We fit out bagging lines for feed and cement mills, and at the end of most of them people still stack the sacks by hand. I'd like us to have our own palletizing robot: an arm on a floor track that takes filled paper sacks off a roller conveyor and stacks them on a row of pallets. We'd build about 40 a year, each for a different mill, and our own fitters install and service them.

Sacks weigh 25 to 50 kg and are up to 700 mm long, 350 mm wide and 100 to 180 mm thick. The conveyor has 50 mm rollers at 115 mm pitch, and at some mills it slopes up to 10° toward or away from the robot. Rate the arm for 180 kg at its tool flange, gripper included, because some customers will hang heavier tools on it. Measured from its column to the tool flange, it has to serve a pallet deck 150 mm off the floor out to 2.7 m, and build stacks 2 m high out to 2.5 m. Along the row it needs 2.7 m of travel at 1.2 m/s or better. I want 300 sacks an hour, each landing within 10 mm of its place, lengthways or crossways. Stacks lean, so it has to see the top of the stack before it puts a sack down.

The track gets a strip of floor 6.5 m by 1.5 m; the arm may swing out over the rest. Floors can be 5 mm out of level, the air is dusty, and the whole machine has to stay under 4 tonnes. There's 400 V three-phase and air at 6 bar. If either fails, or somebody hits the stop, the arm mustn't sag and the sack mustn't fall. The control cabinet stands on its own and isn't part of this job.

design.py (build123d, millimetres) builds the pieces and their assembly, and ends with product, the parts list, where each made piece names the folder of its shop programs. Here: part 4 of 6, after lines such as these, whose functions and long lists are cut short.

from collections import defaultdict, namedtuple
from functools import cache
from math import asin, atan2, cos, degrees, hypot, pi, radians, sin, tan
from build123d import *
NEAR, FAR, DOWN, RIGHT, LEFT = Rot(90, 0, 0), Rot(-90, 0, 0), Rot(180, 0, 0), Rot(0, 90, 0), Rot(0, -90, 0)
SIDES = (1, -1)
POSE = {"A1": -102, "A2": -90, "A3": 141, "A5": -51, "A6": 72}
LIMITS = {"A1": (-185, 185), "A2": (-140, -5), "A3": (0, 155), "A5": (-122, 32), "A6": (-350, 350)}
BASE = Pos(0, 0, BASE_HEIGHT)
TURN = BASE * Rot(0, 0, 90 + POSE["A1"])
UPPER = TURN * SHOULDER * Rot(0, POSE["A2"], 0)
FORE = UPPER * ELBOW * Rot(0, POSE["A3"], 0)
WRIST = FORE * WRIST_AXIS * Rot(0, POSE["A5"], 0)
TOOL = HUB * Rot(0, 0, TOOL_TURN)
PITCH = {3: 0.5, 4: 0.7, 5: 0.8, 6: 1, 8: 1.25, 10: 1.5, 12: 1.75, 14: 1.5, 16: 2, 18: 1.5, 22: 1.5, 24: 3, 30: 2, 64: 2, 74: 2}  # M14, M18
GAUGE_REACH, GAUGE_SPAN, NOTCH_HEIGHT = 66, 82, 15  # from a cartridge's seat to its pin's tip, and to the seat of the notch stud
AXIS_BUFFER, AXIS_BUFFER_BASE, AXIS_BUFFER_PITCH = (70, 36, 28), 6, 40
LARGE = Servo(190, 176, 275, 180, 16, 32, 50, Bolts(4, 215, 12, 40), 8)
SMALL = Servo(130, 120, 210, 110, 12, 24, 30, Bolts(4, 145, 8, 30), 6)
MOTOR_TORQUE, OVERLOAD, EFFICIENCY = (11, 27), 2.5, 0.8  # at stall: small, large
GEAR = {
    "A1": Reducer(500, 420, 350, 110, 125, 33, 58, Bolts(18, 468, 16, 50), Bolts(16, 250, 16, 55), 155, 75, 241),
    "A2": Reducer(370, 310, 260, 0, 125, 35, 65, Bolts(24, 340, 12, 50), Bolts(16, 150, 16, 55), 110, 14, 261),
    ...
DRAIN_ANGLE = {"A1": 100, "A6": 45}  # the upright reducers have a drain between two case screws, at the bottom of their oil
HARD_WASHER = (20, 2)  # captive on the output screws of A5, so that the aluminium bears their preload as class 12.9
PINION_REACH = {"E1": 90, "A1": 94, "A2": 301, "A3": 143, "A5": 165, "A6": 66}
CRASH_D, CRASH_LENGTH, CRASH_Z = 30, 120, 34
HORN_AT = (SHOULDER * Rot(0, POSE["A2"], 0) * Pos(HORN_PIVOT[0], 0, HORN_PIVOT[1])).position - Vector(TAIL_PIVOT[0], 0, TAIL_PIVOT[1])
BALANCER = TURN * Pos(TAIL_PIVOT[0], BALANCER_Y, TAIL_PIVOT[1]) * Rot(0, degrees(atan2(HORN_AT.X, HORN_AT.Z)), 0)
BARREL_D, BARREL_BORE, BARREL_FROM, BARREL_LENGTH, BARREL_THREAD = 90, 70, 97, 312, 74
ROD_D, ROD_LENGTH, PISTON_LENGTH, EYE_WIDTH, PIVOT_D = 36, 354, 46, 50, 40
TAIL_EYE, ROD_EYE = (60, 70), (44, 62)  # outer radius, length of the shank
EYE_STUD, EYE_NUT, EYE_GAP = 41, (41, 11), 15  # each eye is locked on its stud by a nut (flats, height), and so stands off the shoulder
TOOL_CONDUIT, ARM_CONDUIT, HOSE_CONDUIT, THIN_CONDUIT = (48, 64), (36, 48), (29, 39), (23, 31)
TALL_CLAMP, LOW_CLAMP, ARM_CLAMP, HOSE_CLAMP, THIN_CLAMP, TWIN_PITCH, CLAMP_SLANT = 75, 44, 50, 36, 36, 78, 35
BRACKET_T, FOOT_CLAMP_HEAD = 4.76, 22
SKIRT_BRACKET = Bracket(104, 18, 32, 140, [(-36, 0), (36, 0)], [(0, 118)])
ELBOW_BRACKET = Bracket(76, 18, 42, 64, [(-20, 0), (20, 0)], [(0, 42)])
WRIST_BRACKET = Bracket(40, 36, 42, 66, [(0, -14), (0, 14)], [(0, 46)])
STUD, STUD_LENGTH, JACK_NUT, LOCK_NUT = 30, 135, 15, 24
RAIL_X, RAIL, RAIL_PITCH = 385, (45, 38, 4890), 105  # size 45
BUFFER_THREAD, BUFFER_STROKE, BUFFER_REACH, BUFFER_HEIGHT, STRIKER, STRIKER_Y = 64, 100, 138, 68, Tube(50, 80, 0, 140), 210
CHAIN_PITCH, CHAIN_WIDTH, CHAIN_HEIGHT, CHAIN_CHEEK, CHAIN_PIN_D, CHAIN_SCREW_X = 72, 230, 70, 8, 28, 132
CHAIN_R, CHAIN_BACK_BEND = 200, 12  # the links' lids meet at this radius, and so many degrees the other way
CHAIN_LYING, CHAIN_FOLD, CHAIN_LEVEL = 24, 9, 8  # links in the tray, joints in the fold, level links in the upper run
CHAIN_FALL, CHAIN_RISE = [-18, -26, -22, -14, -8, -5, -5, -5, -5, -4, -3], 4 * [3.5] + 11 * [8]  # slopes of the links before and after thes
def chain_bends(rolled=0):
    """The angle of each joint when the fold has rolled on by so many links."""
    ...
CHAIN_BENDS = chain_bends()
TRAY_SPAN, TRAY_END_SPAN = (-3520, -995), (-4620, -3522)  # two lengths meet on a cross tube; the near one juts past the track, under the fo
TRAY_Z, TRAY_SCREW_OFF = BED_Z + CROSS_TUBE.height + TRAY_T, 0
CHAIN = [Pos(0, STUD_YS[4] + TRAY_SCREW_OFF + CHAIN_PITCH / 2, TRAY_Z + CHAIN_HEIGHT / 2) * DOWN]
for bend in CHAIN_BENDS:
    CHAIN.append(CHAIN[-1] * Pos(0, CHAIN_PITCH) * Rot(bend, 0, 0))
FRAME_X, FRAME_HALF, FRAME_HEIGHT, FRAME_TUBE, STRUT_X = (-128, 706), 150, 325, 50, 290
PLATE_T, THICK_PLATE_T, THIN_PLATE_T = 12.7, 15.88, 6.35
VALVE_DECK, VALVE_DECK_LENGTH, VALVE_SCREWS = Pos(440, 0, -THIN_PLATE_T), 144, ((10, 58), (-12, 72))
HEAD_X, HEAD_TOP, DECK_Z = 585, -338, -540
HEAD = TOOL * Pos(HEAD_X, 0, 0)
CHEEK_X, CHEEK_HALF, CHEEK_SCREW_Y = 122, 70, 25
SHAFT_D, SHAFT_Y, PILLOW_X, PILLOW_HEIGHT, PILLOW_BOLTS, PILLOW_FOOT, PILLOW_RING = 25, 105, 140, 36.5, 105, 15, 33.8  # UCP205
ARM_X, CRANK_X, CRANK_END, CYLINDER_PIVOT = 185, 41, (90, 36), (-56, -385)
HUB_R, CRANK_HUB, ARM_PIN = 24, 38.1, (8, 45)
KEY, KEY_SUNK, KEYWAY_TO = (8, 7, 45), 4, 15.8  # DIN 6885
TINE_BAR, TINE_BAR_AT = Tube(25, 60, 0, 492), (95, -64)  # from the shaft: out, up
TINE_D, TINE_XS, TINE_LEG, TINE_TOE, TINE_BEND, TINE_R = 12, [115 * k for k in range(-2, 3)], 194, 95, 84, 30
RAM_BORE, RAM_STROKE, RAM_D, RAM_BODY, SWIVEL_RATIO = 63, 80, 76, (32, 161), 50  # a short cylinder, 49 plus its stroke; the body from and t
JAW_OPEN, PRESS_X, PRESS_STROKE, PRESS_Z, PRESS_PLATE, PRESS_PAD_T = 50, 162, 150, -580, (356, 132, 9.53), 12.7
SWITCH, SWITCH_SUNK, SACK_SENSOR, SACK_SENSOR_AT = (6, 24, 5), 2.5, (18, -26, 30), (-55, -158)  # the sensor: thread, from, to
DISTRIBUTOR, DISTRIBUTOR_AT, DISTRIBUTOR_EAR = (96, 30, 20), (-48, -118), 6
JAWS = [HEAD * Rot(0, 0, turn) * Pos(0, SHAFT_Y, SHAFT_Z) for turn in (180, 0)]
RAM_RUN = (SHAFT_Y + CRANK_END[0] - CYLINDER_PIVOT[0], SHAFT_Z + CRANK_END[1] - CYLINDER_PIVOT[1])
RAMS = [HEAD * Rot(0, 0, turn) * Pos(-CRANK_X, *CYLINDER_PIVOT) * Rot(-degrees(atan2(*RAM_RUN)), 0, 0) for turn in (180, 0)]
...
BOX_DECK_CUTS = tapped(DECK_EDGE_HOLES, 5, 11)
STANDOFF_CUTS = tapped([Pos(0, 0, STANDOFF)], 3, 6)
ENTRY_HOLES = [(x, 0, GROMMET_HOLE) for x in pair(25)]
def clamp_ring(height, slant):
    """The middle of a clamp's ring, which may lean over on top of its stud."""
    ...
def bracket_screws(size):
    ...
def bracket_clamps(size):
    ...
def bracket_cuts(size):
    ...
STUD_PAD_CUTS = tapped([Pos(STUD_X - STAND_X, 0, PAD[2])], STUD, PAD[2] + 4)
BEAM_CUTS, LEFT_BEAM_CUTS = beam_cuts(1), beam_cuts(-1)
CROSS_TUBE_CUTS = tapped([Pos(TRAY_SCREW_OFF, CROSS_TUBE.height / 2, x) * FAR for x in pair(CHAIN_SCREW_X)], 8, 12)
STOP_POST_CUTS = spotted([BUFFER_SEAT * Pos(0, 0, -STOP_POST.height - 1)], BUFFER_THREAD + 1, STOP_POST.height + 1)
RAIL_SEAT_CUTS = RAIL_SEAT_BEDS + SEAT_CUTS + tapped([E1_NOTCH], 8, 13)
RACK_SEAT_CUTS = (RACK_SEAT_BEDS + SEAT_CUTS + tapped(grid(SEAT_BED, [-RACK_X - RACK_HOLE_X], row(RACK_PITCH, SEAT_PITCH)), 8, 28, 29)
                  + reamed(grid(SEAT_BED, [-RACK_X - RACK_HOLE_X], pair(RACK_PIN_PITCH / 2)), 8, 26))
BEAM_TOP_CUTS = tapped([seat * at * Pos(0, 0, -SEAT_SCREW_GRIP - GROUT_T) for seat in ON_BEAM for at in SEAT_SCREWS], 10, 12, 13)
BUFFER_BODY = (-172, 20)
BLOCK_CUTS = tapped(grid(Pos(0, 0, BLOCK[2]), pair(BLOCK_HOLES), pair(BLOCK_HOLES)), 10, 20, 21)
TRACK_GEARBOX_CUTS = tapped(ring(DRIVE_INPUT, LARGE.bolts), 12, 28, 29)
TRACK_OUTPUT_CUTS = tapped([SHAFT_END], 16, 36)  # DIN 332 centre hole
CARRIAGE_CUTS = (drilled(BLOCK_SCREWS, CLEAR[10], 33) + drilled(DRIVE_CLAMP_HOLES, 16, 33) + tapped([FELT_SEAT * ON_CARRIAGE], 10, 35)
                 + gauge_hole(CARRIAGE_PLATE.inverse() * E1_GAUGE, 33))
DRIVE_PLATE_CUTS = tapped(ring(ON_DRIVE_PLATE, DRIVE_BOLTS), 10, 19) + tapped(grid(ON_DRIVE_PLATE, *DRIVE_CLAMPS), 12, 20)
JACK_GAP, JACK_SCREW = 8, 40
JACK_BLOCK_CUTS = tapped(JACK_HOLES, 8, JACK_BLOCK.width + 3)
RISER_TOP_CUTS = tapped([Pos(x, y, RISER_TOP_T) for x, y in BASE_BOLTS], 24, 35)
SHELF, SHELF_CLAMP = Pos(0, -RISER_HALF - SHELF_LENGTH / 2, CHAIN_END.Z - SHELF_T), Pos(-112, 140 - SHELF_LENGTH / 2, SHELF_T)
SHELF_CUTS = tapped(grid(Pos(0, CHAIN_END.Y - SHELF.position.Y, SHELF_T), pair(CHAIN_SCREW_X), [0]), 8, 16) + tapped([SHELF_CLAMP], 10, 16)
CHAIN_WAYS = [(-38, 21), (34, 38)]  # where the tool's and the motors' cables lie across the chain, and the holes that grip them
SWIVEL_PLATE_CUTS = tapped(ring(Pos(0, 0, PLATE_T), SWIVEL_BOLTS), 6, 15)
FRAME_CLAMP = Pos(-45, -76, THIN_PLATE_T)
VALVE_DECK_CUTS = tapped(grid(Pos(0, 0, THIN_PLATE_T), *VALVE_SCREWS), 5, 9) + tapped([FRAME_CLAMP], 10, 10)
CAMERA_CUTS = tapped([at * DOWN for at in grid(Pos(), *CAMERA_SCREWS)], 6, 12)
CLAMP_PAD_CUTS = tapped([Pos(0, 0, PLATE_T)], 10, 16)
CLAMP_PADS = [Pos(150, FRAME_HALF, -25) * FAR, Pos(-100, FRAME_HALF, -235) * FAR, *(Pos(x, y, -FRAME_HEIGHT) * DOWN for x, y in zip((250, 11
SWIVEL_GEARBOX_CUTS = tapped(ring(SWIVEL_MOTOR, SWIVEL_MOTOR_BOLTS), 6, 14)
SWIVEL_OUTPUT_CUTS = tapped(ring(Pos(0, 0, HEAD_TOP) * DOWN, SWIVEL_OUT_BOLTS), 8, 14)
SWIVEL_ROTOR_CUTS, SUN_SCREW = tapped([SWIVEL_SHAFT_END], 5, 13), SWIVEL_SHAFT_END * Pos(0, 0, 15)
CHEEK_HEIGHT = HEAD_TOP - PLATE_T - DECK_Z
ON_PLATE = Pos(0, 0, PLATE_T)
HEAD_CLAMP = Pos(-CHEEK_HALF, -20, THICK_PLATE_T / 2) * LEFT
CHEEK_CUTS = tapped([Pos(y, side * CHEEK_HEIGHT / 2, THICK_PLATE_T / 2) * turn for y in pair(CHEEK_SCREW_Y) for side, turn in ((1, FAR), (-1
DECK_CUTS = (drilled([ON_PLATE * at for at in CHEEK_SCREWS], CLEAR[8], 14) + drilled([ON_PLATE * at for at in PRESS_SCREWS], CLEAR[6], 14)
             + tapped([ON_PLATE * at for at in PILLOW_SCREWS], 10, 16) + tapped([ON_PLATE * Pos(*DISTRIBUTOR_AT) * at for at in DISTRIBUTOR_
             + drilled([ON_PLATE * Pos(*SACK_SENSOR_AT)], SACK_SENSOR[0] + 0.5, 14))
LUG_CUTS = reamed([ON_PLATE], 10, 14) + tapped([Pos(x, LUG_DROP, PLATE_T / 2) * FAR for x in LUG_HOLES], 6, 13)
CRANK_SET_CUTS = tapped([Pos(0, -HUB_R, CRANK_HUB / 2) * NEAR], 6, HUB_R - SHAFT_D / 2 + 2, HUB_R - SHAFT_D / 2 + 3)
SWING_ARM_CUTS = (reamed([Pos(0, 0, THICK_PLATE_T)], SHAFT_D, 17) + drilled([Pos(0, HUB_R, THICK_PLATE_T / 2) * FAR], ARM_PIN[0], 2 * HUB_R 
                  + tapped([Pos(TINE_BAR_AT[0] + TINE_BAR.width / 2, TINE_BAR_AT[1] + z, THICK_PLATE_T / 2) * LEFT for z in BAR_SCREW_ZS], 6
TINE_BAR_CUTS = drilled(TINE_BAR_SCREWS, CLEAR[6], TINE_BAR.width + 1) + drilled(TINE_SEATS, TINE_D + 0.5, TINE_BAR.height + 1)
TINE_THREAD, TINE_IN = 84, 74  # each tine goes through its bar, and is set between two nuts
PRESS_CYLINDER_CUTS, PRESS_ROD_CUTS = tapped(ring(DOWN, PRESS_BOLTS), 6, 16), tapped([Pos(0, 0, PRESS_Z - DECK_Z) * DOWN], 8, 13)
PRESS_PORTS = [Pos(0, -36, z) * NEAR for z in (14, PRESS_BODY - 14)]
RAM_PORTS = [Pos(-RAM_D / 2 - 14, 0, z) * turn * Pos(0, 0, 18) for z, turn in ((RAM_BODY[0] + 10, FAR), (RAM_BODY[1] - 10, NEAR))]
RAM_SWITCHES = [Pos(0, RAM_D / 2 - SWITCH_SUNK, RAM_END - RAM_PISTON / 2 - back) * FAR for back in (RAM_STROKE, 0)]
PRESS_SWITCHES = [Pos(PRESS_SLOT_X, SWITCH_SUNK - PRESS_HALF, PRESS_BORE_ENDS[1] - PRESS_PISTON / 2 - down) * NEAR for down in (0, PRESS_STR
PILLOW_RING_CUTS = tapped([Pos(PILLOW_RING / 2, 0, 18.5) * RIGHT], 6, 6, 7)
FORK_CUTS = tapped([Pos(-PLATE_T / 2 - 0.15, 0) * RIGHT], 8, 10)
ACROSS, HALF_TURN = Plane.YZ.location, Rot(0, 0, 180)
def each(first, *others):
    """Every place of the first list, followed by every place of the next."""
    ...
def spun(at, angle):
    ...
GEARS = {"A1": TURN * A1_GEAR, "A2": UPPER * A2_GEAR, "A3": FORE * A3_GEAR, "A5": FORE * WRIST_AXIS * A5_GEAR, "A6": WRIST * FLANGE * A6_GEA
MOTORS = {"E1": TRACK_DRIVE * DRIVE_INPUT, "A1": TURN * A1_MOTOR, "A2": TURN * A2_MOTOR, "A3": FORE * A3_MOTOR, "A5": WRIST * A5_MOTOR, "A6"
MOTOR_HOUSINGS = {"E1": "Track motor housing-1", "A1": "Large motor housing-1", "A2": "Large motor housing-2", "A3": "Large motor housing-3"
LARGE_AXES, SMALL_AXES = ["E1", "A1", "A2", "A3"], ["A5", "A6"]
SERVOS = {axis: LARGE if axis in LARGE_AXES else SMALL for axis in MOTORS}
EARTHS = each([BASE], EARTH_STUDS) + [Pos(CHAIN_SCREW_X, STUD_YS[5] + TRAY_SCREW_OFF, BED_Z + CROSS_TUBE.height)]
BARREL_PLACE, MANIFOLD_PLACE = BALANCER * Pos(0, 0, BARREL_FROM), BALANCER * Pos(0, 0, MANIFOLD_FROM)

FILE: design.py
PISTON_PLACE = BALANCER * Pos(0, 0, HORN_AT.length - ROD_EYE[1] - EYE_GAP - ROD_LENGTH)
EYES = [BALANCER, BALANCER * Pos(0, 0, HORN_AT.length) * DOWN]
TAIL_PIN_PLACE = TURN * TAIL_SEAT * Pos(0, 0, EYE_WIDTH + 2)
OIL_PLUGS = each([TURN], A1_PORTS) + each([UPPER], A2_PORTS) + each([FORE], A3_PORTS + A5_PORTS) + [WRIST * A6_PORT] + each([MANIFOLD_PLACE], MANIFOLD_PORTS)

FRAME_XS, FRAME_YS = (FRAME_X[0] + FRAME_TUBE / 2, FRAME_X[1] - FRAME_TUBE / 2), pair(FRAME_HALF - FRAME_TUBE / 2)
FRAME_ZS = (FRAME_TUBE / 2 - FRAME_HEIGHT, -FRAME_TUBE / 2)
FRAME_RAILS = [TOOL * Pos(sum(FRAME_X) / 2, y, z) * RIGHT for z in FRAME_ZS for y in FRAME_YS]
UNDER_TOP, UNDER_DECK, UNDER_PRESS = (HEAD * Pos(0, 0, z) for z in (HEAD_TOP - PLATE_T, DECK_Z - PLATE_T, PRESS_Z - PRESS_PLATE[2]))
CHEEKS = [HEAD * Pos(x - THICK_PLATE_T / 2, 0, DECK_Z + CHEEK_HEIGHT / 2) * ACROSS for x in pair(CHEEK_X)]
TINE_BARS = each(JAWS, [Pos(0, *TINE_BAR_AT) * ACROSS])
PILLOW_RINGS = each(JAWS, [Pos(x, 0) * RIGHT for x in pair(PILLOW_X)])
CRANKS = each(JAWS, [Pos(-CRANK_X - CRANK_HUB / 2, 0) * ACROSS])
SET_SCREWS = each(PILLOW_RINGS, [Pos(SHAFT_D / 2 + 5, 0, 18.5) * RIGHT]) + each(CRANKS, [Pos(0, -SHAFT_D / 2 - 5, CRANK_HUB / 2) * NEAR])
ROD_ENDS = each(RAMS, [Pos(0, 0, hypot(*RAM_RUN))])
PRESSES = grid(HEAD * Pos(0, 0, DECK_Z), pair(PRESS_X), [0])
ON_DECK = HEAD * Pos(0, 0, DECK_Z)
SWING_SWITCH_PLACES, PRESS_SWITCH_PLACES = each(RAMS, RAM_SWITCHES), each(PRESSES[:1], PRESS_SWITCHES)
SACK_SENSOR_PLACE, DISTRIBUTOR_PLACE = ON_DECK * Pos(*SACK_SENSOR_AT), ON_DECK * Pos(*DISTRIBUTOR_AT)

SKIRT_ANGLE, ELBOW_ANGLE, WRIST_ANGLE = TURN * SKIRT_PAD * LEFT, FORE * ELBOW_PAD * LEFT, WRIST * WRIST_PAD * LEFT
ANGLES = [(SKIRT_ANGLE, SKIRT_BRACKET), (ELBOW_ANGLE, ELBOW_BRACKET), (WRIST_ANGLE, WRIST_BRACKET)]
BRACKET_SCREWS = [at * screw for at, size in ANGLES for screw in bracket_screws(size)]
CLAMP_NUTS = [at * bracket_clamps(size)[0] * Pos(0, 0, -BRACKET_T) * DOWN for at, size in ANGLES] + [TOOL * VALVE_DECK * FRAME_CLAMP * Pos(0, 0, -THIN_PLATE_T) * DOWN]
FOOT_TWIN = UPPER * FOOT_CLAMP * Pos(0, -3, LOW_CLAMP) * RIGHT
CLAMPS = {  # the body and the seat of each, turned the way that its conduit runs
    "Low clamp": [("frame", spun(TOOL * VALVE_DECK * FRAME_CLAMP, 45))],
    "Slanted clamp": [("carriage", spun(SHELF * SHELF_CLAMP, 150)), ("turntable", spun(TAIL_PIN_PLACE * TAIL_PIN_CLAMP, 232)), ("forearm", spun(FORE * TOOL_CLAMP, 176))],
    "Arm clamp": [("turntable", spun(TURN * TURN_CLAMPS[0], 180)), ("turntable", spun(TURN * TURN_CLAMPS[1], 150)),
                  ("turntable", spun(SKIRT_ANGLE * bracket_clamps(SKIRT_BRACKET)[0], 90)), ("forearm", spun(ELBOW_ANGLE * bracket_clamps(ELBOW_BRACKET)[0], 115)), ("upper arm", UPPER * INNER_CLAMP)],
    "Thin clamp": [("turntable", spun(TURN * DECK_CLAMP, 50)), *(("forearm", spun(FORE * at, angle)) for at, angle in zip(FORE_CLAMPS, (-14, -4, 0))),
                   ("wrist", spun(WRIST_ANGLE * bracket_clamps(WRIST_BRACKET)[0], 135))],
    "Hose clamp": [*(("frame", spun(TOOL * at * ON_PLATE, angle)) for at, angle in zip(CLAMP_PADS, (135, 100, 0, 20))), ("head", spun(CHEEKS[0] * HEAD_CLAMP, 45))],
}


# ======== The pieces: what each is made of, or bought as

ORANGE, BLACK, GREY, CREAM, PALE = "#e2571e paint", "#26262a paint", "#757a7b paint", "#b4b5a2 paint", "#9a9c9a paint"
STEEL, DARK, ALUMINIUM, PLASTIC, RUBBER = "bright steel", "blackened steel", "anodised aluminium", "black plastic", "black rubber"
S235, C45, ALLOY, IRON, A356, AL6061 = "mild steel S235", "steel C45", "alloy steel 42CrMo4", "ductile iron", "aluminium A356", "aluminium 6061-T6"
GUIDE = f"profile rail 45 x {RAIL[2]} with two carriages, 77.6 kN each, with wipers and oil reservoirs"
RACK_SET = "rack and pinion set, module 4, 35 teeth, hardened, with felt lubricating pinion"
TRACK_GEAR = "right-angle planetary gearbox 16:1, 450 N m"
ENERGY_CHAIN = f"closed energy chain 58 x 198, pitch {CHAIN_PITCH}, R{CHAIN_R}, with end brackets"
LARGE_MOTOR = "AC servo motor 400 V, 27 N m and 18 A at stall, 68 N m and 45 A peak, 6 kW at 5000 rpm, with shaft seal, resolver and 24 V spring brake"
SMALL_MOTOR = "AC servo motor 400 V, 11 N m and 8 A at stall, 28 N m and 20 A peak, 2.5 kW at 5000 rpm, with shaft seal, resolver and 24 V spring brake"
SWIVEL_GEAR = "planetary gearbox 50:1 with output flange"
SWIVEL_SERVO = "AC servo motor 750 W, 2.4 N m and 3 A, 6 N m and 7.5 A peak, with multi-turn absolute encoder and 24 V spring brake"
POWER_CONNECTOR = "heavy-duty connector 24B, housing and hood, five modules of 4 x 40 A and one of 12 x 10 A"
DATA_CONNECTOR = "circular connector M23, 4 pins, socket and angled plug"
PILLOW = "cast plummer bearing unit, bore 25, centre height 36.5, 14 kN"
SWING_RAM = f"round compact air cylinder {RAM_BORE} x {RAM_STROKE} with clevises, end bumpers, pilot-operated check valves and two 24 V end switches, 1870 N at 6 bar"
PRESS_RAM = f"compact air cylinder 32 x {PRESS_STROKE}, inside thread, magnet and slot for 24 V end switches, 483 N at 6 bar"


def reducer(axis):
    gear = GEAR[axis]
    return f"{'hollow ' * bool(gear.bore)}cycloidal reducer {gear.flange_d}, {gear.ratio}:1, with main bearings{', drain port' * (axis in DRAIN_ANGLE)} and input gear"


def male(d, z0, z1, pitch=None):
    return [{"male": True, "d": d, "pitch": pitch or PITCH[d], "from": [0, 0, z0], "to": [0, 0, z1]}]


def female(d, z0, z1, pitch=None):
    return [{**male(d, z0, z1, pitch)[0], "male": False}]


def point(frame, *at):
    return [round(v, 4) for v in (frame * Pos(*at)).position]


def way(frame, x=0, y=0, z=0):
    return [round(v, 8) for v in ((frame * Pos(x, y, z)).position - frame.position).normalized()]


def taps(cuts):
    return [{"male": False, "d": cut.d, "pitch": PITCH[cut.d], "from": point(cut.at), "to": point(cut.at, 0, 0, -cut.depth)} for cut in cuts if cut.kind == "tap"]


def made(material, finish, threads=()):
    return {"material": material, "finish": finish, "threads": list(threads)}


def bought(name, material=None, finish=None, grams=None, threads=None):
    return {key: value for key, value in {"bought": name, "material": material, "finish": finish, "grams": grams, "threads": threads}.items() if value}


PIECES = {
    # Stand
    "Floor plate": made(S235, GREY),
    "Floor anchor": bought("floor anchor M24, drawn down to the floor", "steel", GREY, 240),  # it goes 200 into the concrete
    "Stand post": made(S235, GREY),
    "Stand brace": made(S235, GREY),
    "Stand rail": made(S235, GREY),
    "Stand tie": made(S235, GREY),
    "Stand cap": made(S235, GREY),
    "Stud pad": made(S235, GREY, taps(STUD_PAD_CUTS)),
    "Levelling stud": bought(f"threaded stud DIN976 M30x2 x {STUD_LENGTH}", "steel", GREY, 745, male(STUD, 0, -STUD_LENGTH)),
    "Jack nut": bought("thin hexagon nut ISO8675 M30x2", "steel", GREY, 130, female(STUD, 0, JACK_NUT)),
    "Lock nut": bought("hexagon nut ISO8673 M30x2", "steel", GREY, 210, female(STUD, 0, LOCK_NUT)),
    # Bed
    "Sleeper": made(S235, GREY),
    "Beam": made(S235, GREY, taps(BEAM_CUTS + BEAM_TOP_CUTS)),
    "Left beam": made(S235, GREY, taps(LEFT_BEAM_CUTS + BEAM_TOP_CUTS)),
    "Cross tube": made(S235, CREAM, taps(CROSS_TUBE_CUTS)),
    "Rail seat": made(S235, CREAM, taps(RAIL_SEAT_CUTS)),
    "Rack seat": made(S235, CREAM, taps(RACK_SEAT_CUTS)),
    "Seat jack screw": bought("ISO4026 M10x20"),
    "Grout": bought("pourable epoxy chocking compound, 130 MPa", "resin", "dark grey plastic", 2400),
    "Beam cap": made(S235, GREY),
    "Stop post": made(S235, GREY, taps(STOP_POST_CUTS)),
    "Track buffer": bought("hydraulic safety shock absorber M64x2, stroke 100, 6800 J", "steel", DARK, 3700, male(BUFFER_THREAD, *BUFFER_BODY)),
    "Buffer nut": bought("lock nut M64x2", "steel", DARK, 180, female(BUFFER_THREAD, 0, 10)),
    "Guide rail": bought(GUIDE, "steel", STEEL, 50000),
    "Rack": bought(RACK_SET, "steel", DARK, 52000),
    "Rack pin": bought("ISO2338 8x60"),
    "Rail cover": made(S235, GREY),
    "Short rail cover": made(S235, GREY),
    "Chain tray": made(S235, CREAM),
    "Tray end": made(S235, CREAM),
    "Cable hood": made(S235, CREAM),
    # Carriage and track drive
    "Guide block": bought(GUIDE, "steel", STEEL, 2700, taps(BLOCK_CUTS)),
    "Carriage plate": made(S235, CREAM, taps(CARRIAGE_CUTS)),
    "Striker": made(S235, CREAM),
    "Jack block": made(S235, CREAM, taps(JACK_BLOCK_CUTS)),
    "Jack screw": bought(f"ISO4017 M8x{JACK_SCREW}", finish=DARK),
    "Jack screw nut": bought("ISO4032 M8"),
    "Drive plate": made(S235, DARK, taps(DRIVE_PLATE_CUTS)),
    "Drive plate washer": bought("heavy washer DIN6340 13 x 35 x 5", "steel", DARK, 32),
    "Riser face": made(S235, CREAM),

    "Riser side": made(S235, CREAM),
    "Riser top": made(S235, CREAM, taps(RISER_TOP_CUTS)),
    "Chain shelf": made(S235, CREAM, taps(SHELF_CUTS)),
    "Shelf gusset": made(S235, CREAM),
    "Track gearbox": bought(TRACK_GEAR, "cast iron", BLACK, 19000, taps(TRACK_GEARBOX_CUTS)),
    "Track gearbox output": bought(TRACK_GEAR, "steel", STEEL, 6500, taps(TRACK_OUTPUT_CUTS)),
    "Track gearbox input": bought(TRACK_GEAR, "steel", STEEL, 700),
    "Track pinion": bought(RACK_SET, "steel", DARK, 4600),
    "Pinion washer": bought("heavy washer DIN6340 17 x 45 x 6", "steel", DARK, 62),
    "Felt pinion": bought(RACK_SET, "felt", "grey felt", 45),
    "Felt axle": bought(RACK_SET, "steel", STEEL, 80, male(10, 0, 12)),
    "Lubricator": bought("automatic grease dispenser 125 ml, gas-driven, M10", "PA6", "light grey plastic", 190, male(10, 0, -10)),
    # Energy chain
    "Chain end": bought(ENERGY_CHAIN, "PA6-GF30", PLASTIC, 650),
    "Chain link": bought(ENERGY_CHAIN, "PA6-GF30", "#3a3836 plastic", 330),
    "Chain pin": bought(ENERGY_CHAIN, "acetal (POM)", "#e8c21a plastic", 16),
    # Links of the arm
    "Base": made(IRON, BLACK, taps(BASE_CUTS)),
    "Base pin": bought("ISO2338 20x40"),
    "Flatted pin": bought("flat-sided locating pin 20 r6 x 40", "steel", STEEL, 80),
    "Base washer": bought("ISO7089 M24", finish=DARK),
    "Base bolt": bought("ISO4017 M24x90", finish=DARK),
    "Turntable": made(IRON, ORANGE, taps(TURNTABLE_CUTS + TURNTABLE_JIG_CUTS)),
    "Upper arm": made(IRON, ORANGE, taps(UPPER_ARM_CUTS + LUG_SEAT_CUTS + HALF_MOON_CUTS)),
    "Elbow lug": made(S235, ORANGE),
    "Forearm": made(A356, ORANGE, taps(FOREARM_CUTS + FOREARM_JIG_CUTS)),
    "Wrist housing": made(A356, ORANGE, taps(WRIST_CUTS + WRIST_JIG_CUTS)),
    "Tool flange": made(ALLOY, DARK, taps(TOOL_FLANGE_CUTS)),
    "Centring ring": made(C45, DARK),
    "Tool pin": bought("ISO2338 10x18"),
    "Oil plug": bought("screw plug M18x1.5 with captive seal ring, magnetic", "steel", DARK, 32, male(18, 0, -12)),
    "Drain plug": bought("screw plug M14x1.5 with captive seal ring, magnetic", "steel", DARK, 16, male(14, 0, -10)),
    "Zeroing cartridge": bought(f"gauge cartridge M8 with sprung pin and cap, reach {GAUGE_REACH}", "steel", "brass", 40, male(8, 0, -10)),
    "Notch stud": bought("reference stud M8 with notch, hardened", "steel", DARK, 20, male(8, 0, -10)),
    "Tall notch stud": bought("tall reference stud M8 with notch, hardened", "steel", DARK, 39, male(8, 0, -10)),
    "Gauge holder": made(S235, DARK, taps(GAUGE_HOLDER_CUTS)),
    "Stop guide": made(S235, DARK, taps(STOP_GUIDE_HOLES)),
    "Stop dog": made(ALLOY, DARK),
    "Crash element": bought(f"single-use steel crash damper {CRASH_D} x {CRASH_LENGTH} on a stud M10, 80 kN over 84, 6700 J", "steel", "zinc steel", 240, male(10, 0, -12)),
    "Axis buffer": bought("polyurethane block buffer {} x {} x {}, 95 Shore A, on a steel base".format(*AXIS_BUFFER), "TPU", "white plastic", 170),
    # A1 reducer
    "A1 pin ring": bought(reducer("A1"), "steel", ORANGE, 42000, taps(drain_cuts("A1"))),
    "A1 carrier": bought(reducer("A1"), "steel", DARK, 36000, taps(carrier_cuts("A1"))),
    "A1 lobed disc": bought(reducer("A1"), "steel", STEEL, 20000),
    "A1 crankshaft": bought(reducer("A1"), "steel", STEEL, 1100),
    "A1 main bearing": bought(reducer("A1"), "steel", STEEL, 1600),
    "A1 lip seal": bought(reducer("A1"), "rubber FKM", RUBBER, 63),
    "A1 case O-ring": bought(reducer("A1"), "rubber NBR", RUBBER, 5),
    "A1 input pinion": bought(reducer("A1"), "steel", STEEL, 760),
    "A1 centre gear": bought(reducer("A1"), "steel", STEEL, 6200),
    "A1 tube seal": bought("shaft seal 120 x 140 x 12", "rubber FKM", RUBBER, 29),
    # A2 reducer
    "A2 pin ring": bought(reducer("A2"), "steel", ORANGE, 23000),
    "A2 carrier": bought(reducer("A2"), "steel", DARK, 20000, taps(carrier_cuts("A2"))),
    "A2 lobed disc": bought(reducer("A2"), "steel", STEEL, 12000),
    "A2 crankshaft": bought(reducer("A2"), "steel", STEEL, 1400),
    "A2 main bearing": bought(reducer("A2"), "steel", STEEL, 1200),
    "A2 lip seal": bought(reducer("A2"), "rubber FKM", RUBBER, 48),
    "A2 case O-ring": bought(reducer("A2"), "rubber NBR", RUBBER, 4),
    "A2 carrier O-ring": bought(reducer("A2"), "rubber NBR", RUBBER, 3),
    "A2 input pinion": bought(reducer("A2"), "steel", STEEL, 1600),
    "A2 gear cover": bought(reducer("A2"), "steel", DARK, 2400),
    # A3 reducer
    "A3 pin ring": bought(reducer("A3"), "steel", ORANGE, 16000),
    "A3 carrier": bought(reducer("A3"), "steel", DARK, 14000, taps(carrier_cuts("A3"))),
    "A3 lobed disc": bought(reducer("A3"), "steel", STEEL, 7200),
    "A3 crankshaft": bought(reducer("A3"), "steel", STEEL, 1000),
    "A3 main bearing": bought(reducer("A3"), "steel", STEEL, 880),
    "A3 lip seal": bought(reducer("A3"), "rubber FKM", RUBBER, 40),
    "A3 case O-ring": bought(reducer("A3"), "rubber NBR", RUBBER, 3),
    "A3 input pinion": bought(reducer("A3"), "steel", STEEL, 750),
    # A5 reducer
    "A5 pin ring": bought(reducer("A5"), "steel", ORANGE, 7600),
    "A5 carrier": bought(reducer("A5"), "steel", DARK, 5200, taps(carrier_cuts("A5"))),
    "A5 lobed disc": bought(reducer("A5"), "steel", STEEL, 1800),
    "A5 crankshaft": bought(reducer("A5"), "steel", STEEL, 450),
    "A5 main bearing": bought(reducer("A5"), "steel", STEEL, 300),
    "A5 lip seal": bought(reducer("A5"), "rubber FKM", RUBBER, 27),
    "A5 case O-ring": bought(reducer("A5"), "rubber NBR", RUBBER, 2),
    "A5 carrier O-ring": bought(reducer("A5"), "rubber NBR", RUBBER, 2),
    "A5 input pinion": bought(reducer("A5"), "steel", STEEL, 510),
    "A5 output screw": bought("socket head cap screw M{} x {}, class 12.9, with captive hardened washer {} x {}".format(*GEAR["A5"].out_bolts[2:], *HARD_WASHER), "steel", DARK, 53,
                              male(GEAR["A5"].out_bolts.thread, 0, HARD_WASHER[1] - GEAR["A5"].out_bolts.length)),
    # A6 reducer
    "A6 pin ring": bought(reducer("A6"), "steel", ORANGE, 9300, taps(drain_cuts("A6"))),
    "A6 carrier": bought(reducer("A6"), "steel", DARK, 5800, taps(carrier_cuts("A6"))),
    "A6 lobed disc": bought(reducer("A6"), "steel", STEEL, 1300),
    "A6 crankshaft": bought(reducer("A6"), "steel", STEEL, 150),
    "A6 main bearing": bought(reducer("A6"), "steel", STEEL, 260),
    "A6 lip seal": bought(reducer("A6"), "rubber FKM", RUBBER, 29),
    "A6 case O-ring": bought(reducer("A6"), "rubber NBR", RUBBER, 2),
    "A6 input pinion": bought(reducer("A6"), "steel", STEEL, 380),
    "A6 centre gear": bought(reducer("A6"), "steel", STEEL, 2000),
    "A6 tube seal": bought("shaft seal 70 x 85 x 8", "rubber FKM", RUBBER, 11),
    # Motors
    "Track motor housing": bought(LARGE_MOTOR, "aluminium", BLACK, 7500),
    "Large motor housing": bought(LARGE_MOTOR, "aluminium", BLACK, 7500),
    "A5 motor housing": bought(SMALL_MOTOR, "aluminium", BLACK, 3000),
    "A6 motor housing": bought(SMALL_MOTOR, "aluminium", BLACK, 3000),
    "Large motor stator": bought(LARGE_MOTOR, "copper", "copper", 9500),
    "Large motor rotor": bought(LARGE_MOTOR, "steel", STEEL, 6200, taps(rotor_cuts(LARGE))),
    "Large motor brake": bought(LARGE_MOTOR, "steel", DARK, 2600),
    "Large motor resolver": bought(LARGE_MOTOR, "steel", "brass", 450),
    "Large motor bearing": bought(LARGE_MOTOR, "steel", STEEL, 230),
    "Large motor O-ring": bought(LARGE_MOTOR, "rubber NBR", RUBBER, 2),
    "Large motor shaft seal": bought(LARGE_MOTOR, "rubber FKM", RUBBER, 7),
    "Small motor stator": bought(SMALL_MOTOR, "copper", "copper", 3400),
    "Small motor rotor": bought(SMALL_MOTOR, "steel", STEEL, 2300, taps(rotor_cuts(SMALL))),
    "Small motor brake": bought(SMALL_MOTOR, "steel", DARK, 900),
    "Small motor resolver": bought(SMALL_MOTOR, "steel", "brass", 300),
    "Small motor bearing": bought(SMALL_MOTOR, "steel", STEEL, 170),
    "Small motor O-ring": bought(SMALL_MOTOR, "rubber NBR", RUBBER, 1),
    "Small motor shaft seal": bought(SMALL_MOTOR, "rubber FKM", RUBBER, 5),
    # Counterbalance. Accumulators, gauge and valve seal on rings sunk into their shoulders
    "Manifold": made(S235, BLACK, taps(MANIFOLD_CUTS)),
    "Balancer barrel": made(S235, BLACK, female(BARREL_THREAD, 0, 20)),
    "Balancer bottom": made(C45, DARK, male(BARREL_THREAD, 20, 4) + male(30, -EYE_STUD - 12, -16)),
    "Bottom O-ring": bought("O-ring 64.6 x 3", "rubber NBR", RUBBER, 2),
    "Balancer rod": made(ALLOY, "chrome", male(30, ROD_LENGTH + EYE_STUD, ROD_LENGTH + 4) + male(22, -26, -3)),
    "Balancer piston": made(C45, STEEL, female(22, 0, -PISTON_LENGTH)),
    "Piston seal": bought("polyurethane U-cup piston seal 70 x 60 x 8, 93 Shore A, 400 bar", "TPU", "blue plastic", 7),
    "Back-up ring": bought("back-up ring 60 x 70 x 2, a spiral of glass-filled PTFE tape", "PTFE", "white plastic", 4),
    "Guide ring": bought("piston guide tape 10 x 2.5, PTFE with bronze", "PTFE", "bronze", 14),
    "Piston O-ring": bought("O-ring 19.3 x 2", "rubber NBR", RUBBER, 1),
    "Breather": bought("sintered breather M5", "brass", "brass", 2, male(5, 0, -6)),
    "Rod bush": bought("bronze bush 36 x 46 x 16", "bronze", "bronze", 90),
    "Rod seal": bought("polyurethane U-cup rod seal 36 x 46 x 10, 93 Shore A, 400 bar", "TPU", "blue plastic", 6),
    "Rod wiper": bought("rod wiper 36 x 44 x 6", "rubber NBR", RUBBER, 3),
    "Bellows": bought("rod bellows 36 x 88", "rubber NBR", RUBBER, 90),
    "Tail eye": bought("cylinder eye with spherical plain bearing GE40, M30x2", "steel", BLACK, 3900, taps(eye_cuts(TAIL_EYE))),
    "Rod eye": bought("hydraulic rod end with spherical plain bearing GE40, M30x2", "steel", BLACK, 2000, taps(eye_cuts(ROD_EYE))),
    "Eye nut": bought(f"piston rod nut M30x2, {EYE_NUT[0]} across flats", "steel", DARK, 65, female(30, 0, EYE_NUT[1])),
    "Accumulator": bought("diaphragm accumulator 0.98 l, 250 bar, nitrogen", "steel", BLACK, 3600, male(22, 0, -12)),
    "Pressure gauge": bought("back-entry pressure gauge 63, 0 to 250 bar", "stainless steel", "#dcd8d0 paint", 210, male(12, 0, -12)),
    "Filling valve": bought("filling coupling M12 with rupture disc and cap", "steel", "#e8c21a plastic", 70, male(12, 0, -12)),
    "Tail pin": made(ALLOY, DARK, taps(TAIL_PIN_CUTS)),
    "Horn pin": made(ALLOY, DARK),
    # Connector box
    "Box body": made(S235, BLACK, taps(BOX_BODY_CUTS)),
    "Box deck": made(S235, BLACK, taps(BOX_DECK_CUTS)),
    "Box cover": made(S235, BLACK, taps(BOX_COVER_CUTS)),
    "Seal frame": made(S235, BLACK),
    "Box seal": bought("self-adhesive EPDM foam tape 8 x 5", "foam", "black foam", 8),
    "Entry plate": made(S235, "zinc steel"),
    "Grommet": bought("split cable grommet 28 x 34", "rubber EPDM", RUBBER, 4),
    "Standoff": bought("hexagon standoff M3 x 10, male and female", "brass", "brass", 2, male(3, 0, -3) + taps(STANDOFF_CUTS)),
    "Resolver board": made("FR4", "green"),
    "Power socket": bought(POWER_CONNECTOR, "aluminium", "grey paint", 320),
    "Power plug": bought(POWER_CONNECTOR, "aluminium", "aluminium", 480),
    "Data socket": bought(DATA_CONNECTOR, "brass", "nickel", 50, male(22, 0, -12)),
    "Data plug": bought(DATA_CONNECTOR, "brass", "nickel", 110),
    "Blank cap": bought("blanking plug M22x1.5", "PA6", "light grey plastic", 6, male(22, 0, -8)),
    "Socket nut": bought("ISO4032 M4"),
    "Panel nut": bought("gland lock nut M22x1.5", "brass", "nickel", 7, female(22, 0, 4)),
    "Earth nut": bought("ISO4032 M8"),
    # Conduit clamps
    "Skirt bracket": made(S235, BLACK, taps(bracket_cuts(SKIRT_BRACKET))),
    "Elbow bracket": made(S235, "#b89a48 paint", taps(bracket_cuts(ELBOW_BRACKET))),
    "Wrist bracket": made(S235, BLACK, taps(bracket_cuts(WRIST_BRACKET))),
    "Low clamp": bought(f"conduit clamp {TOOL_CONDUIT[1]} on a stud M10, {LOW_CLAMP} high", "PA6", PLASTIC, 90, male(10, 0, -12)),
    "Slanted clamp": bought(f"conduit clamp {TOOL_CONDUIT[1]} on a ball stud M10, {TALL_CLAMP} high", "PA6", PLASTIC, 140, male(10, 0, -12)),
    "Arm clamp": bought(f"conduit clamp {ARM_CONDUIT[1]} on a stud M10, {ARM_CLAMP} high", "PA6", PLASTIC, 85, male(10, 0, -12)),
    "Hose clamp": bought(f"conduit clamp {HOSE_CONDUIT[1]} on a stud M10, {HOSE_CLAMP} high", "PA6", PLASTIC, 70, male(10, 0, -12)),
    "Thin clamp": bought(f"conduit clamp {THIN_CONDUIT[1]} on a stud M10, {THIN_CLAMP} high", "PA6", "zinc steel", 55, male(10, 0, -12)),
    "Clamp nut": bought("ISO4035 M10"),
    "Foot clamp": bought("twin conduit clamp 48 and 64", "PA6", PLASTIC, 110),
    # Offset frame
    "Frame rail": made(S235, PALE),
    "Frame post": made(S235, PALE),
    "Frame strut": made(S235, PALE),
    "Frame tie": made(S235, PALE),
    "Tube plug": bought("square tube plug 50 x 50", "LDPE", "#9a9c9a plastic", 11),
    "Flange plate": made(S235, PALE),
    "Swivel plate": made(S235, PALE, taps(SWIVEL_PLATE_CUTS)),
    "Valve deck": made(S235, PALE, taps(VALVE_DECK_CUTS)),
    "Camera plate": made(S235, PALE),
    "Clamp pad": made(S235, PALE, taps(CLAMP_PAD_CUTS)),
    "Camera": bought("3D camera, structured light, Ethernet with 24 V", "aluminium", "#a9aaa6 paint", 2400, taps(CAMERA_CUTS)),
    "Valve block": bought("valve terminal, 4 x 5/2 with two coils, 24 V, with throttles, pressure switch, non-return inlet and 8 inputs", "aluminium", "aluminium", 600),
    "Swivel gearbox": bought(SWIVEL_GEAR, "steel", "aluminium", 3600, taps(SWIVEL_GEARBOX_CUTS)),
    "Swivel output": bought(SWIVEL_GEAR, "steel", STEEL, 2400, taps(SWIVEL_OUTPUT_CUTS)),
    "Swivel sun": bought(SWIVEL_GEAR, "steel", STEEL, 200),
    "Swivel motor": bought(SWIVEL_SERVO, "aluminium", BLACK, 2300),
    "Swivel brake": bought(SWIVEL_SERVO, "steel", DARK, 500),
    "Swivel rotor": bought(SWIVEL_SERVO, "steel", STEEL, 900, taps(SWIVEL_ROTOR_CUTS)),
    # Head
    "Head plate": made(AL6061, ALUMINIUM),
    "Head cheek": made(AL6061, ALUMINIUM, taps(CHEEK_CUTS)),
    "Head deck": made(AL6061, ALUMINIUM, taps(DECK_CUTS)),
    "Cylinder lug": made(S235, "zinc steel", taps(LUG_CUTS)),
    "Pillow block": bought(PILLOW, "cast iron", "#5b6160 paint", 700),
    "Pillow ring": bought(PILLOW, "steel", STEEL, 110, taps(PILLOW_RING_CUTS)),
    "Set screw": bought("ISO4026 M6x5"),
    "Tine shaft": made(ALLOY, DARK),
    "Shaft key": bought("parallel key DIN6885 A {} x {} x {}".format(*KEY), "steel", STEEL, 19),
    "Crank": made(C45, "zinc steel", taps(CRANK_SET_CUTS)),
    "Swing arm": made(S235, DARK, taps(SWING_ARM_CUTS)),
    "Spring pin": bought("spring pin ISO8752 {} x {}".format(*ARM_PIN), "spring steel", DARK, 11),
    "Tine bar": made(AL6061, ALUMINIUM, taps(TINE_BAR_CUTS)),
    "Tine": made(ALLOY, "nickel", male(TINE_D, 0, TINE_THREAD)),
    "Tine nut": bought("ISO4035 M12"),
    "Tine top nut": bought("ISO4032 M12"),
    "Swing cylinder": bought(SWING_RAM, "aluminium", ALUMINIUM, 1250, taps(FORK_CUTS)),
    "Swing rod": bought(SWING_RAM, "steel", "chrome", 480, taps(FORK_CUTS)),
    "Clevis screw": bought("clevis shoulder screw 10, M8", "steel", STEEL, 26, male(8, -21.5, -29.5)),
    "Press cylinder": bought(PRESS_RAM, "aluminium", ALUMINIUM, 560, taps(PRESS_CYLINDER_CUTS)),
    "Press rod": bought(PRESS_RAM, "steel", "chrome", 260, taps(PRESS_ROD_CUTS)),
    "Press plate": made(AL6061, "black anodised aluminium"),
    "Press pad": made("foam", "black foam"),
    "Swing switch": bought(SWING_RAM, "PA6", PLASTIC, 4),
    "Press switch": bought(PRESS_RAM, "PA6", PLASTIC, 4),
    "Sack sensor": bought("photoelectric sensor M18x1 with background suppression, 30 to 300, 24 V, PNP", "brass", "nickel", 45, male(*SACK_SENSOR, pitch=1)),
    "Sensor nut": bought("sensor nut M18x1", "brass", "nickel", 6, female(SACK_SENSOR[0], 0, 4, pitch=1)),
    "Sensor distributor": bought("passive distributor box, 8 x M8 and one M12, 24 V", "PA6", PLASTIC, 90),
}


# ======== Ways of listing copies, joins, joints and steps

NAMES, BODIES, PLACED, SCREW_LENGTHS = defaultdict(list), defaultdict(list), {}, {}
SCREW_FINISHES = {**dict.fromkeys(("Box screw", "Bracket screw", "Earth screw", "Small motor screw"), "zinc steel"), "Vent screw": "brass",
                  **dict.fromkeys(("A3 output screw", "A3 case screw", "A6 case screw"), ORANGE)}
UP = [0, 0, 1]


def copies(name, bodies, piece, places):
    """The piece at each place; notes the name and body of each copy for the product's tables."""
    for k, place in enumerate(places):
        copy = f"{name}-{k + 1}"
        NAMES[name].append(copy)
        BODIES[bodies if isinstance(bodies, str) else bodies[k]].append(copy)
        PLACED[copy] = place * piece
    return [PLACED[copy] for copy in NAMES[name]]


def screws(name, bodies, thread, length, places):
    PIECES[name] = bought(f"ISO4762 M{thread}x{length}", finish=SCREW_FINISHES.get(name, DARK))
    SCREW_LENGTHS[name] = length
    return copies(name, bodies, make_cap_screw(thread, length), places)


def named(text):
    """Copies from a list such as "Beam, Stop post-2"."""
    return [copy for name in text.split(", ") for copy in NAMES.get(name, [name])]


@cache
def extent(copy):
    box = PLACED[copy].bounding_box()
    return list(zip(box.min, box.max))


def joins(kind, *pairs):
    """A join wherever copies of the two lists meet."""
    return [[a, b, kind] for first, second in pairs for a in named(first) for b in named(second)
            if all(low < other_high + 0.5 and other_low < high + 0.5 for (low, high), (other_low, other_high) in zip(extent(a), extent(b)))]


def joint(kind, name, on, moves, frame, span=None, **more):
    """A hinge about, or a slide along, the frame's z."""
    return {"name": name, "type": kind, "on": on, "moves": moves, "at": point(frame), "axis": way(frame, z=1), **({"range": list(span)} if span else {}), **more}


def axis_range(axis):
    return [limit - POSE[axis] for limit in LIMITS[axis]]


def pin_loop(first, second, frame):
    return {"between": [first, second], "at": point(frame), "axis": way(frame, z=1)}


def put(text, source=None, travel=200):
    return [{"put": named(text), **({"from": source, "travel": travel} if source else {})}]


def fit(text, travel=30, x=0, y=0, z=0):
    """Steps in which each copy comes along an axis of its own: +z, if no other is given."""
    steps = defaultdict(list)
    for copy in named(text):
        name = copy.rpartition("-")[0]
        source = way(PLACED[copy].location, x, y, z or not (x or y))
        steps[name, max(SCREW_LENGTHS.get(name, 0) + 5, travel), *(round(v, 6) for v in source)].append(copy)
    return [{"put": group, "from": source, "travel": far} for (_, far, *source), group in steps.items()]


def steer(text, frame, *moves):
    """A step of several straight moves in a frame, from the place outward."""
    return [{"put": named(text), "path": [point(Rot(*frame.orientation), *move) for move in moves]}]


def from_the_sides(name):
    """What lies under the riser's top comes in over the side of the track, and is let down."""
    halves = {side: [copy for copy in NAMES[name] if side * extent(copy)[0][0] > 0] for side in SIDES}
    return [step for side, half in halves.items() for step in steer(", ".join(half), Pos(), (0, 0, 100), (side * 250, 0, 0))]


def group(name, steps, source, travel):
    return [{"group": name, "steps": steps}, *put(f"@{name}", source, travel)]


def pinion(axis):
    return "Track gearbox input-1" if axis == "E1" else f"{axis} input pinion-1"


def fit_reducer(axis):
    parts = [name for name, entry in PIECES.items() if entry.get("bought") == reducer(axis) and pinion(axis) not in NAMES[name]]
    return put(", ".join(parts), way(GEARS[axis], z=-1), 300) + fit(f"{axis} case screw")


def motor_part(axis, part, count=1):
    size, axes = ("Large", LARGE_AXES) if axis in LARGE_AXES else ("Small", SMALL_AXES)
    return ", ".join(f"{size} motor {part}-{count * axes.index(axis) + k + 1}" for k in range(count))


def fit_motor(axis):
    parts = [MOTOR_HOUSINGS[axis], motor_part(axis, "bearing", 2), *(motor_part(axis, part) for part in ("stator", "rotor", "brake", "resolver", "O-ring", "shaft seal"))]
    return group(f"{axis} motor", put(", ".join(parts)) + fit(pinion(axis), 60, z=-1) + fit(f"{axis} pinion screw"),
                 way(MOTORS[axis], z=1), PINION_REACH[axis] + 10) + fit(motor_part(axis, "screw", 4))


def servo_drive(axis, gain, speed):
    """gain: what one newton metre of the motor gives at the joint."""
    rated = round(MOTOR_TORQUE[axis in LARGE_AXES] * gain * EFFICIENCY, -1)
    return {"joint": axis, "by": [motor_part(axis, "stator"), motor_part(axis, "rotor")], "rated": rated, "peak": OVERLOAD * rated, "speed": speed, "brake": True}


def reach_down(shoulder, elbow):
    """A5 keeps the flange level."""
    return {"A2": shoulder, "A3": elbow, "A5": -shoulder - elbow}


def travel_along(links, seconds, turns):
    """The carriage runs toward the viewer, and the fold of its chain rolls on link by link."""
    shaped = CHAIN_LYING + CHAIN_FOLD + len(CHAIN_FALL) + CHAIN_LEVEL
    return [{"move": {"E1": -2 * CHAIN_PITCH * n, **{name: angle * n / links for name, angle in turns.items()},
                      **{f"chain {k}": bend - CHAIN_BENDS[k - 1] for k, bend in enumerate(chain_bends(n)[:shaped], 1)}},
             "seconds": seconds / links, "steady": True} for n in range(1, links + 1)]


# ======== Wiring. The controller stands in a cabinet of its own, and its cables arrive under the cable hood.
# 400 V from its seven servo amplifiers. Without end they give 18 A each to E1, A1, A2 and A3, 8 A to A5 and A6, and 3 A to the swivel;
# for 2 s, to speed up and to brake, 45, 20 and 7.5 A: the drives' peak torques. The motors' plugs bear 70 A (M40), 28 A (M23) and 14 A (M17).
# 24 V from its brake outputs: 1 A to each of the seven brakes, with its motor's cores. Its stop button and the gates of the cell cut the amplifiers and drop the brakes.
# 24 V from its supply, each behind a 1 A fuse: 0.3 A to the resolver board, which reads the arm's five resolvers; 0.5 A to the camera; 0.5 A to the valves and the gripper's switches.
# Earth: 16 mm2 to the bed and to the connector box on the base, and a core in the cable of each motor and of the valves.
# The resolver of E1 and the encoder of the swivel go straight to their amplifiers. Air comes at 6 bar.
# The arm's own cables lie untwisted at A1 = 0, and wind round the axis in the base before they rise through it.

MOTOR_CORES = [("U", "black"), ("V", "brown"), ("W", "grey"), ("PE", "green-yellow"), ("BRAKE+", "red"), ("BRAKE-", "blue")]
# The contacts of a motor's socket for these cores. On a 6-pole M23 or M17 the earth contact stands third
MOTOR_PINS = {"M40": ["U", "V", "W", "PE", "+", "-"], "M23": ["1", "2", "6", "3", "4", "5"]}
# The power socket: modules a to e take the phases and earth of one motor each, and module f all the brakes
SOCKET_PINS = {axis: [*(f"{'abcde'[k]}{n}" for n in range(1, 5)), f"f{2 * k + 1}", f"f{2 * k + 2}"] for k, axis in enumerate(GEAR)}
SENSOR_NETS = ["NEAR JAW IS OPEN", "NEAR JAW IS SHUT", "FAR JAW IS OPEN", "FAR JAW IS SHUT", "PRESS IS UP", "PRESS IS DOWN", "SACK IS THERE"]
SIGNAL_COLOURS = ["white", "brown", "green", "yellow", "grey", "pink", "blue", "red", "black", "violet", "grey-pink", "red-blue", "white-green", "brown-green", "green-yellow"]
BUS = ["+24V", "GND", "BUS_A", "BUS_B"]
CLAMP_HEIGHTS = {"Low clamp": LOW_CLAMP, "Slanted clamp": TALL_CLAMP, "Arm clamp": ARM_CLAMP, "Hose clamp": HOSE_CLAMP, "Thin clamp": THIN_CLAMP}
CHAIN_LENGTH = CHAIN_PITCH * len(CHAIN_BENDS)


def end(on, by, frame, **more):
    return {"on": on, "by": by, "at": point(frame), "out": way(frame, z=1), **more}


def hold(frame, by=None):
    """The bundle passes along the frame's z."""
    return {"at": point(frame), "along": way(frame, z=1), **({"by": by} if by else {})}


def breakout(frame, at, along):
    return {"at": point(frame, *at), "along": way(frame, *along)}


def clamped(name, number):
    return hold(CLAMPS[name][number - 1][1] * clamp_ring(CLAMP_HEIGHTS[name], CLAMP_SLANT * (name == "Slanted clamp")), f"{name}-{number}")


def foot_hold(side):
    return hold(FOOT_TWIN * Pos(0, side * TWIN_PITCH / 2), "Foot clamp-1")


def chain_holds(lane):
    return {name: hold(at * Pos(CHAIN_WAYS[lane][0], CHAIN_PITCH / 2) * turn, f"Chain end-{k}") for k, name, at, turn in ((1, "fixed", CHAIN[0], FAR), (2, "moving", CHAIN[-1], NEAR))}


def cabinet_end(lane):
    return {"by": "open", "at": [CHAIN_WAYS[lane][0], TRAY_SPAN[1] - 40, TRAY_Z + 26], "out": [0, -1, 0]}


def earth_end(number, side=Pos(), **out):
    """A ring terminal on an earth screw, whose seat is left bare."""
    at = EARTHS[number - 1] * side
    return {"on": f"Earth screw-{number}", "by": "ring M8", "at": point(at), "out": way(at, **out), "row": way(at, z=1)}


def earth_wire(source, sink):
    return ["PE", source, sink, "16 mm2 flex green-yellow"]


def led(frame, *points):
    return [point(frame, *at) for at in points]


def coil(radius, lowest, rise):
    """Three quarters of a turn round A1, and up through its reducer."""
    turn = [(*polar(radius, angle), lowest + up) for angle, up in ((-50, 56), (10, 30), (70, 8), (130, 0), (190, 14))]
    return led(BASE, *turn, (*polar(radius / 2, 235), lowest + 80), (*rise, 260), (*rise, 400))


def conduit(size, *via):
    return {"via": list(via), "cover": f"conduit {size[0]}"}


def braided(*via):
    return {"via": list(via), "cover": "braid"}

def motor_ends(*axes):
    return {f"{axis} {use}": end(MOTOR_HOUSINGS[axis], f"{kind} {pins}", MOTORS[axis] * at, keyed="by the axis' label and the cable's length") for axis in axes
            for use, pins, kind, at in zip(("power", "resolver"), (6, 12), socket_kinds(SERVOS[axis]), motor_sockets(SERVOS[axis], axis in ("E1", "A6")))}


def counted(first):
    return [str(first + k) for k in range(len(MOTOR_CORES))]


def motor_cores(name, from_pins, to_pins, amps):
    return [[net if net == "PE" else f"{name} {net}", start, stop, colour, load] for (net, colour), start, stop, load in zip(MOTOR_CORES, from_pins, to_pins, (amps, amps, amps, 0, 1, 1))]


def motor_cable(axis, source, pins):
    section, d, amps = (4, 13.5, 18) if axis in LARGE_AXES else (1.5, 9.8, 8)
    return {"kind": f"6x{section} screened robot cable", "d": d, "from": source, "to": f"{axis} power", "cores": motor_cores(axis, pins, MOTOR_PINS[socket_kinds(SERVOS[axis])[0]], amps)}


def twisting_cables(axis, source):
    """A large motor's cable is too thick to twist with A1: its cores go as four screened singles and a pair for the brake."""
    cable = motor_cable(axis, source, SOCKET_PINS[axis])
    if axis in SMALL_AXES:
        return [cable]
    return [*(cable | {"kind": "1x6 screened robot cable", "d": 6.8, "cores": [core]} for core in cable["cores"][:4]),
            cable | {"kind": "2x0.5 screened robot cable", "d": 5.5, "cores": cable["cores"][4:]}]


def signal_cable(nets, source, sink, first=1, section=0.14, d=5.7, amps=0.06):
    return {"kind": f"{len(nets)}x{section} screened robot cable", "d": d, "from": source, "to": sink,
            "cores": [[net, str(first + k), str(k + 1), SIGNAL_COLOURS[k], amps] for k, net in enumerate(nets)]}


def resolver_nets(n):
    """Four twisted pairs and the screen's drain wire."""
    return [*(f"{winding}{n}_{pole}" for winding in ("EXC", "SIN", "COS") for pole in "PN"), f"TEMP{n}", "GND", "SCREEN"]


def arm_harness(name, axes, lane, holds, runs, lengths):
    """From the power socket and the resolver board, through the entry plate, to the motors of these axes."""
    plugs = {axis: list(GEAR).index(axis) + 1 for axis in axes}
    x = ENTRY_HOLES[lane][0]
    ends = {"socket": end("Power socket-1", "lead", BASE * POWER_SOCKET * POWER_LEADS[lane]),
            **{f"J{n}": {"board": "Resolver board-1", "ref": f"J{n}", "keyed": "by the axis' label"} for n in plugs.values()}}
    return {"name": name, "after": "@box", "ends": ends | motor_ends(*axes), "holds": {"entry": hold(BASE * BOX_INSIDE * Pos(x, 0, THIN_PLATE_T / 2) * DOWN, f"Grommet-{lane + 1}") | {"after": "Entry plate-2"}, **holds},
            "runs": [braided(source, length, "entry") if source == "socket" else [source, length, "entry"] for source, length in zip(ends, lengths)] + runs,
            "cables": [cable for axis, n in plugs.items() for cable in (*twisting_cables(axis, "socket"), signal_cable(resolver_nets(n), f"J{n}", f"{axis} resolver"))]}


def sensor_lead(net, on, at, port, length):
    """The lead that a switch comes with, to its socket on the distributor."""
    return {"name": net.capitalize(), "ends": {"switch": end(on, "lead", at), "box": end("Sensor distributor-1", "M8 3", DISTRIBUTOR_PLACE * port, keyed="by its label")},
            "runs": [["switch", length, "box"]],
            "cables": [{"kind": "3x0.14 flex cable", "d": 2.9, "from": "switch", "to": "box",
                        "cores": [[name, pin, pin, colour, 0.02] for name, pin, colour in (("+24V", "1", "brown"), ("GND", "3", "blue"), (net, "4", "black"))]}]}


SENSORS = [*((f"{name}-{k}", at * Pos(0, 0, SWITCH[2])) for name, places in (("Swing switch", SWING_SWITCH_PLACES), ("Press switch", PRESS_SWITCH_PLACES)) for k, at in enumerate(places, 1)),
           ("Sack sensor-1", SACK_SENSOR_PLACE * Pos(0, 0, SACK_SENSOR[2]))]
SENSOR_LEADS = [(3, 225), (6, 160), (5, 105), (4, 190), (0, 200), (1, 140), (2, 70)]  # socket and length of each
AIR_PORTS = [(f"{name}-{k}", at * port) for name, places, ports in (("Swing cylinder", RAMS, RAM_PORTS), ("Press cylinder", PRESSES, PRESS_PORTS))
             for k, at in enumerate(places, 1) for port in ports]

HARNESSES = [
    {"name": "Track",
     "ends": {"cabinet": cabinet_end(1), **motor_ends("E1"), "earth": earth_end(1, y=-1),
              "power": end("Power socket-1", "heavy-duty", BASE * POWER_SOCKET * Pos(0, -84, 54) * NEAR, drawn="Power plug-1"),
              "data": end("Data socket-1", "M23 4", BASE * DATA_SOCKET * Pos(0, -32, 38) * NEAR, drawn="Data plug-1")},
     "holds": chain_holds(1),
     "runs": [{"via": ["cabinet", 401, "fixed"], "cover": "ties"}, {"via": ["fixed", CHAIN_LENGTH, "moving"], "chain": True}, ["moving", 255, "power"], ["moving", 265, "data"], ["moving", 260, "earth"],
              ["moving", 450, *led(BASE, (-30, -580, -18), (-130, -585, -26)), "E1 power"], ["moving", 475, "E1 resolver"]],
     "cables": [motor_cable("E1", "cabinet", counted(1)), signal_cable([f"E1 {net}" for net in resolver_nets("")], "cabinet", "E1 resolver", 7), signal_cable(BUS, "cabinet", "data", 16, 0.25, 5.2, 0.3),
                {"kind": "ready-made chain cable for five motors, with earth", "d": 24, "from": "cabinet", "to": "power", "amps": 18}],
     "wires": [earth_wire("cabinet.20", "earth.1")]},
    {"name": "Track earth", "ends": {"cabinet": {"by": "open", "at": point(EARTHS[2], 0, 200, 20), "out": [0, -1, 0]}, "bed": earth_end(3, y=1)},
     "runs": [["cabinet", 195, "bed"]], "wires": [earth_wire("cabinet.1", "bed.1")]},
    {"name": "Box earth", "after": "Board screw-1", "ends": {"cover": earth_end(1, BEHIND_SHEET, x=1), "body": earth_end(2, x=1)},
     "runs": [["cover", 260, "body"]], "wires": [earth_wire("cover.1", "body.1")]},
    {"name": "Bus", "after": "Board screw-1",
     "ends": {"board": {"board": "Resolver board-1", "ref": "J6"}, "socket": end("Data socket-1", "lead", BASE * DATA_SOCKET * Pos(0, 0, -12) * DOWN, row=[1, 0, 0], pitch=3)},
     "runs": [{"via": ["board", 180, "socket"], "cover": "twisted"}],
     "wires": [[net, f"board.{k}", f"socket.{k}", f"AWG24 {colour}", 0.3] for k, (net, colour) in enumerate(zip(BUS, ("red", "black", "green", "yellow")), 1)]},
    arm_harness("Shoulder", ["A1", "A2"], 1, {"deck": clamped("Thin clamp", 1)},
                [braided("entry", 1450, *coil(150, 30, (22, 10)), "deck"),
                 braided("deck", 355, *led(TURN, (215, 190, 590)), "A1 power"), ["deck", 410, *led(TURN, (210, 190, 620)), "A1 resolver"],
                 braided("deck", 200, "A2 power"), ["deck", 260, "A2 resolver"]], (230, 260, 240)),
    arm_harness("Arm", ["A3", "A5", "A6"], 0,
                {"spine": clamped("Arm clamp", 1), "tail": clamped("Arm clamp", 2), "skirt": clamped("Arm clamp", 3), "foot": foot_hold(1), "elbow": clamped("Arm clamp", 5),
                 "forearm": clamped("Arm clamp", 4), **{f"side {k}": clamped("Thin clamp", k + 1) for k in (1, 2, 3)}, "wrist": clamped("Thin clamp", 5)},
                [braided("entry", 1480, *coil(122, 58, (-20, 0)), "spine"), conduit(ARM_CONDUIT, "spine", 230, "tail"),
                 conduit(ARM_CONDUIT, "tail", 810, *led(TURN, (-460, -110, 445), (-385, -275, 430), (-200, -355, 432)), "skirt"),
                 conduit(ARM_CONDUIT, "skirt", 600, *led(TURN, (170, -350, 450), (310, -310, 530)), "foot"),
                 conduit(ARM_CONDUIT, "foot", 1088, "elbow"),
                 conduit(ARM_CONDUIT, "elbow", 700, *led(UPPER, (1260, -255, 45), (1300, -350, 0)), *led(FORE, (100, -390, 50), (130, -270, 170)), "forearm"),
                 braided("forearm", 575, *led(FORE, (300, -40, 215), (205, 190, 160)), "A3 power"), ["forearm", 640, *led(FORE, (295, -40, 215), (205, 240, 160)), "A3 resolver"],
                 conduit(THIN_CONDUIT, "forearm", 365, "side 1"),
                 conduit(THIN_CONDUIT, "side 1", 342, "side 2"), conduit(THIN_CONDUIT, "side 2", 247, "side 3"), conduit(THIN_CONDUIT, "side 3", 390, *led(FORE, (1250, -240, -8)), "wrist"),
                 ["wrist", 315, "A6 power"], ["wrist", 355, *led(WRIST, (200, 40, -62)), "A6 resolver"],
                 ["wrist", 495, *led(WRIST, (165, 0, 50), (150, 140, 90)), "A5 power"], ["wrist", 545, *led(WRIST, (165, 0, 60), (150, 190, 96)), "A5 resolver"]], (200, 235, 240, 255)),
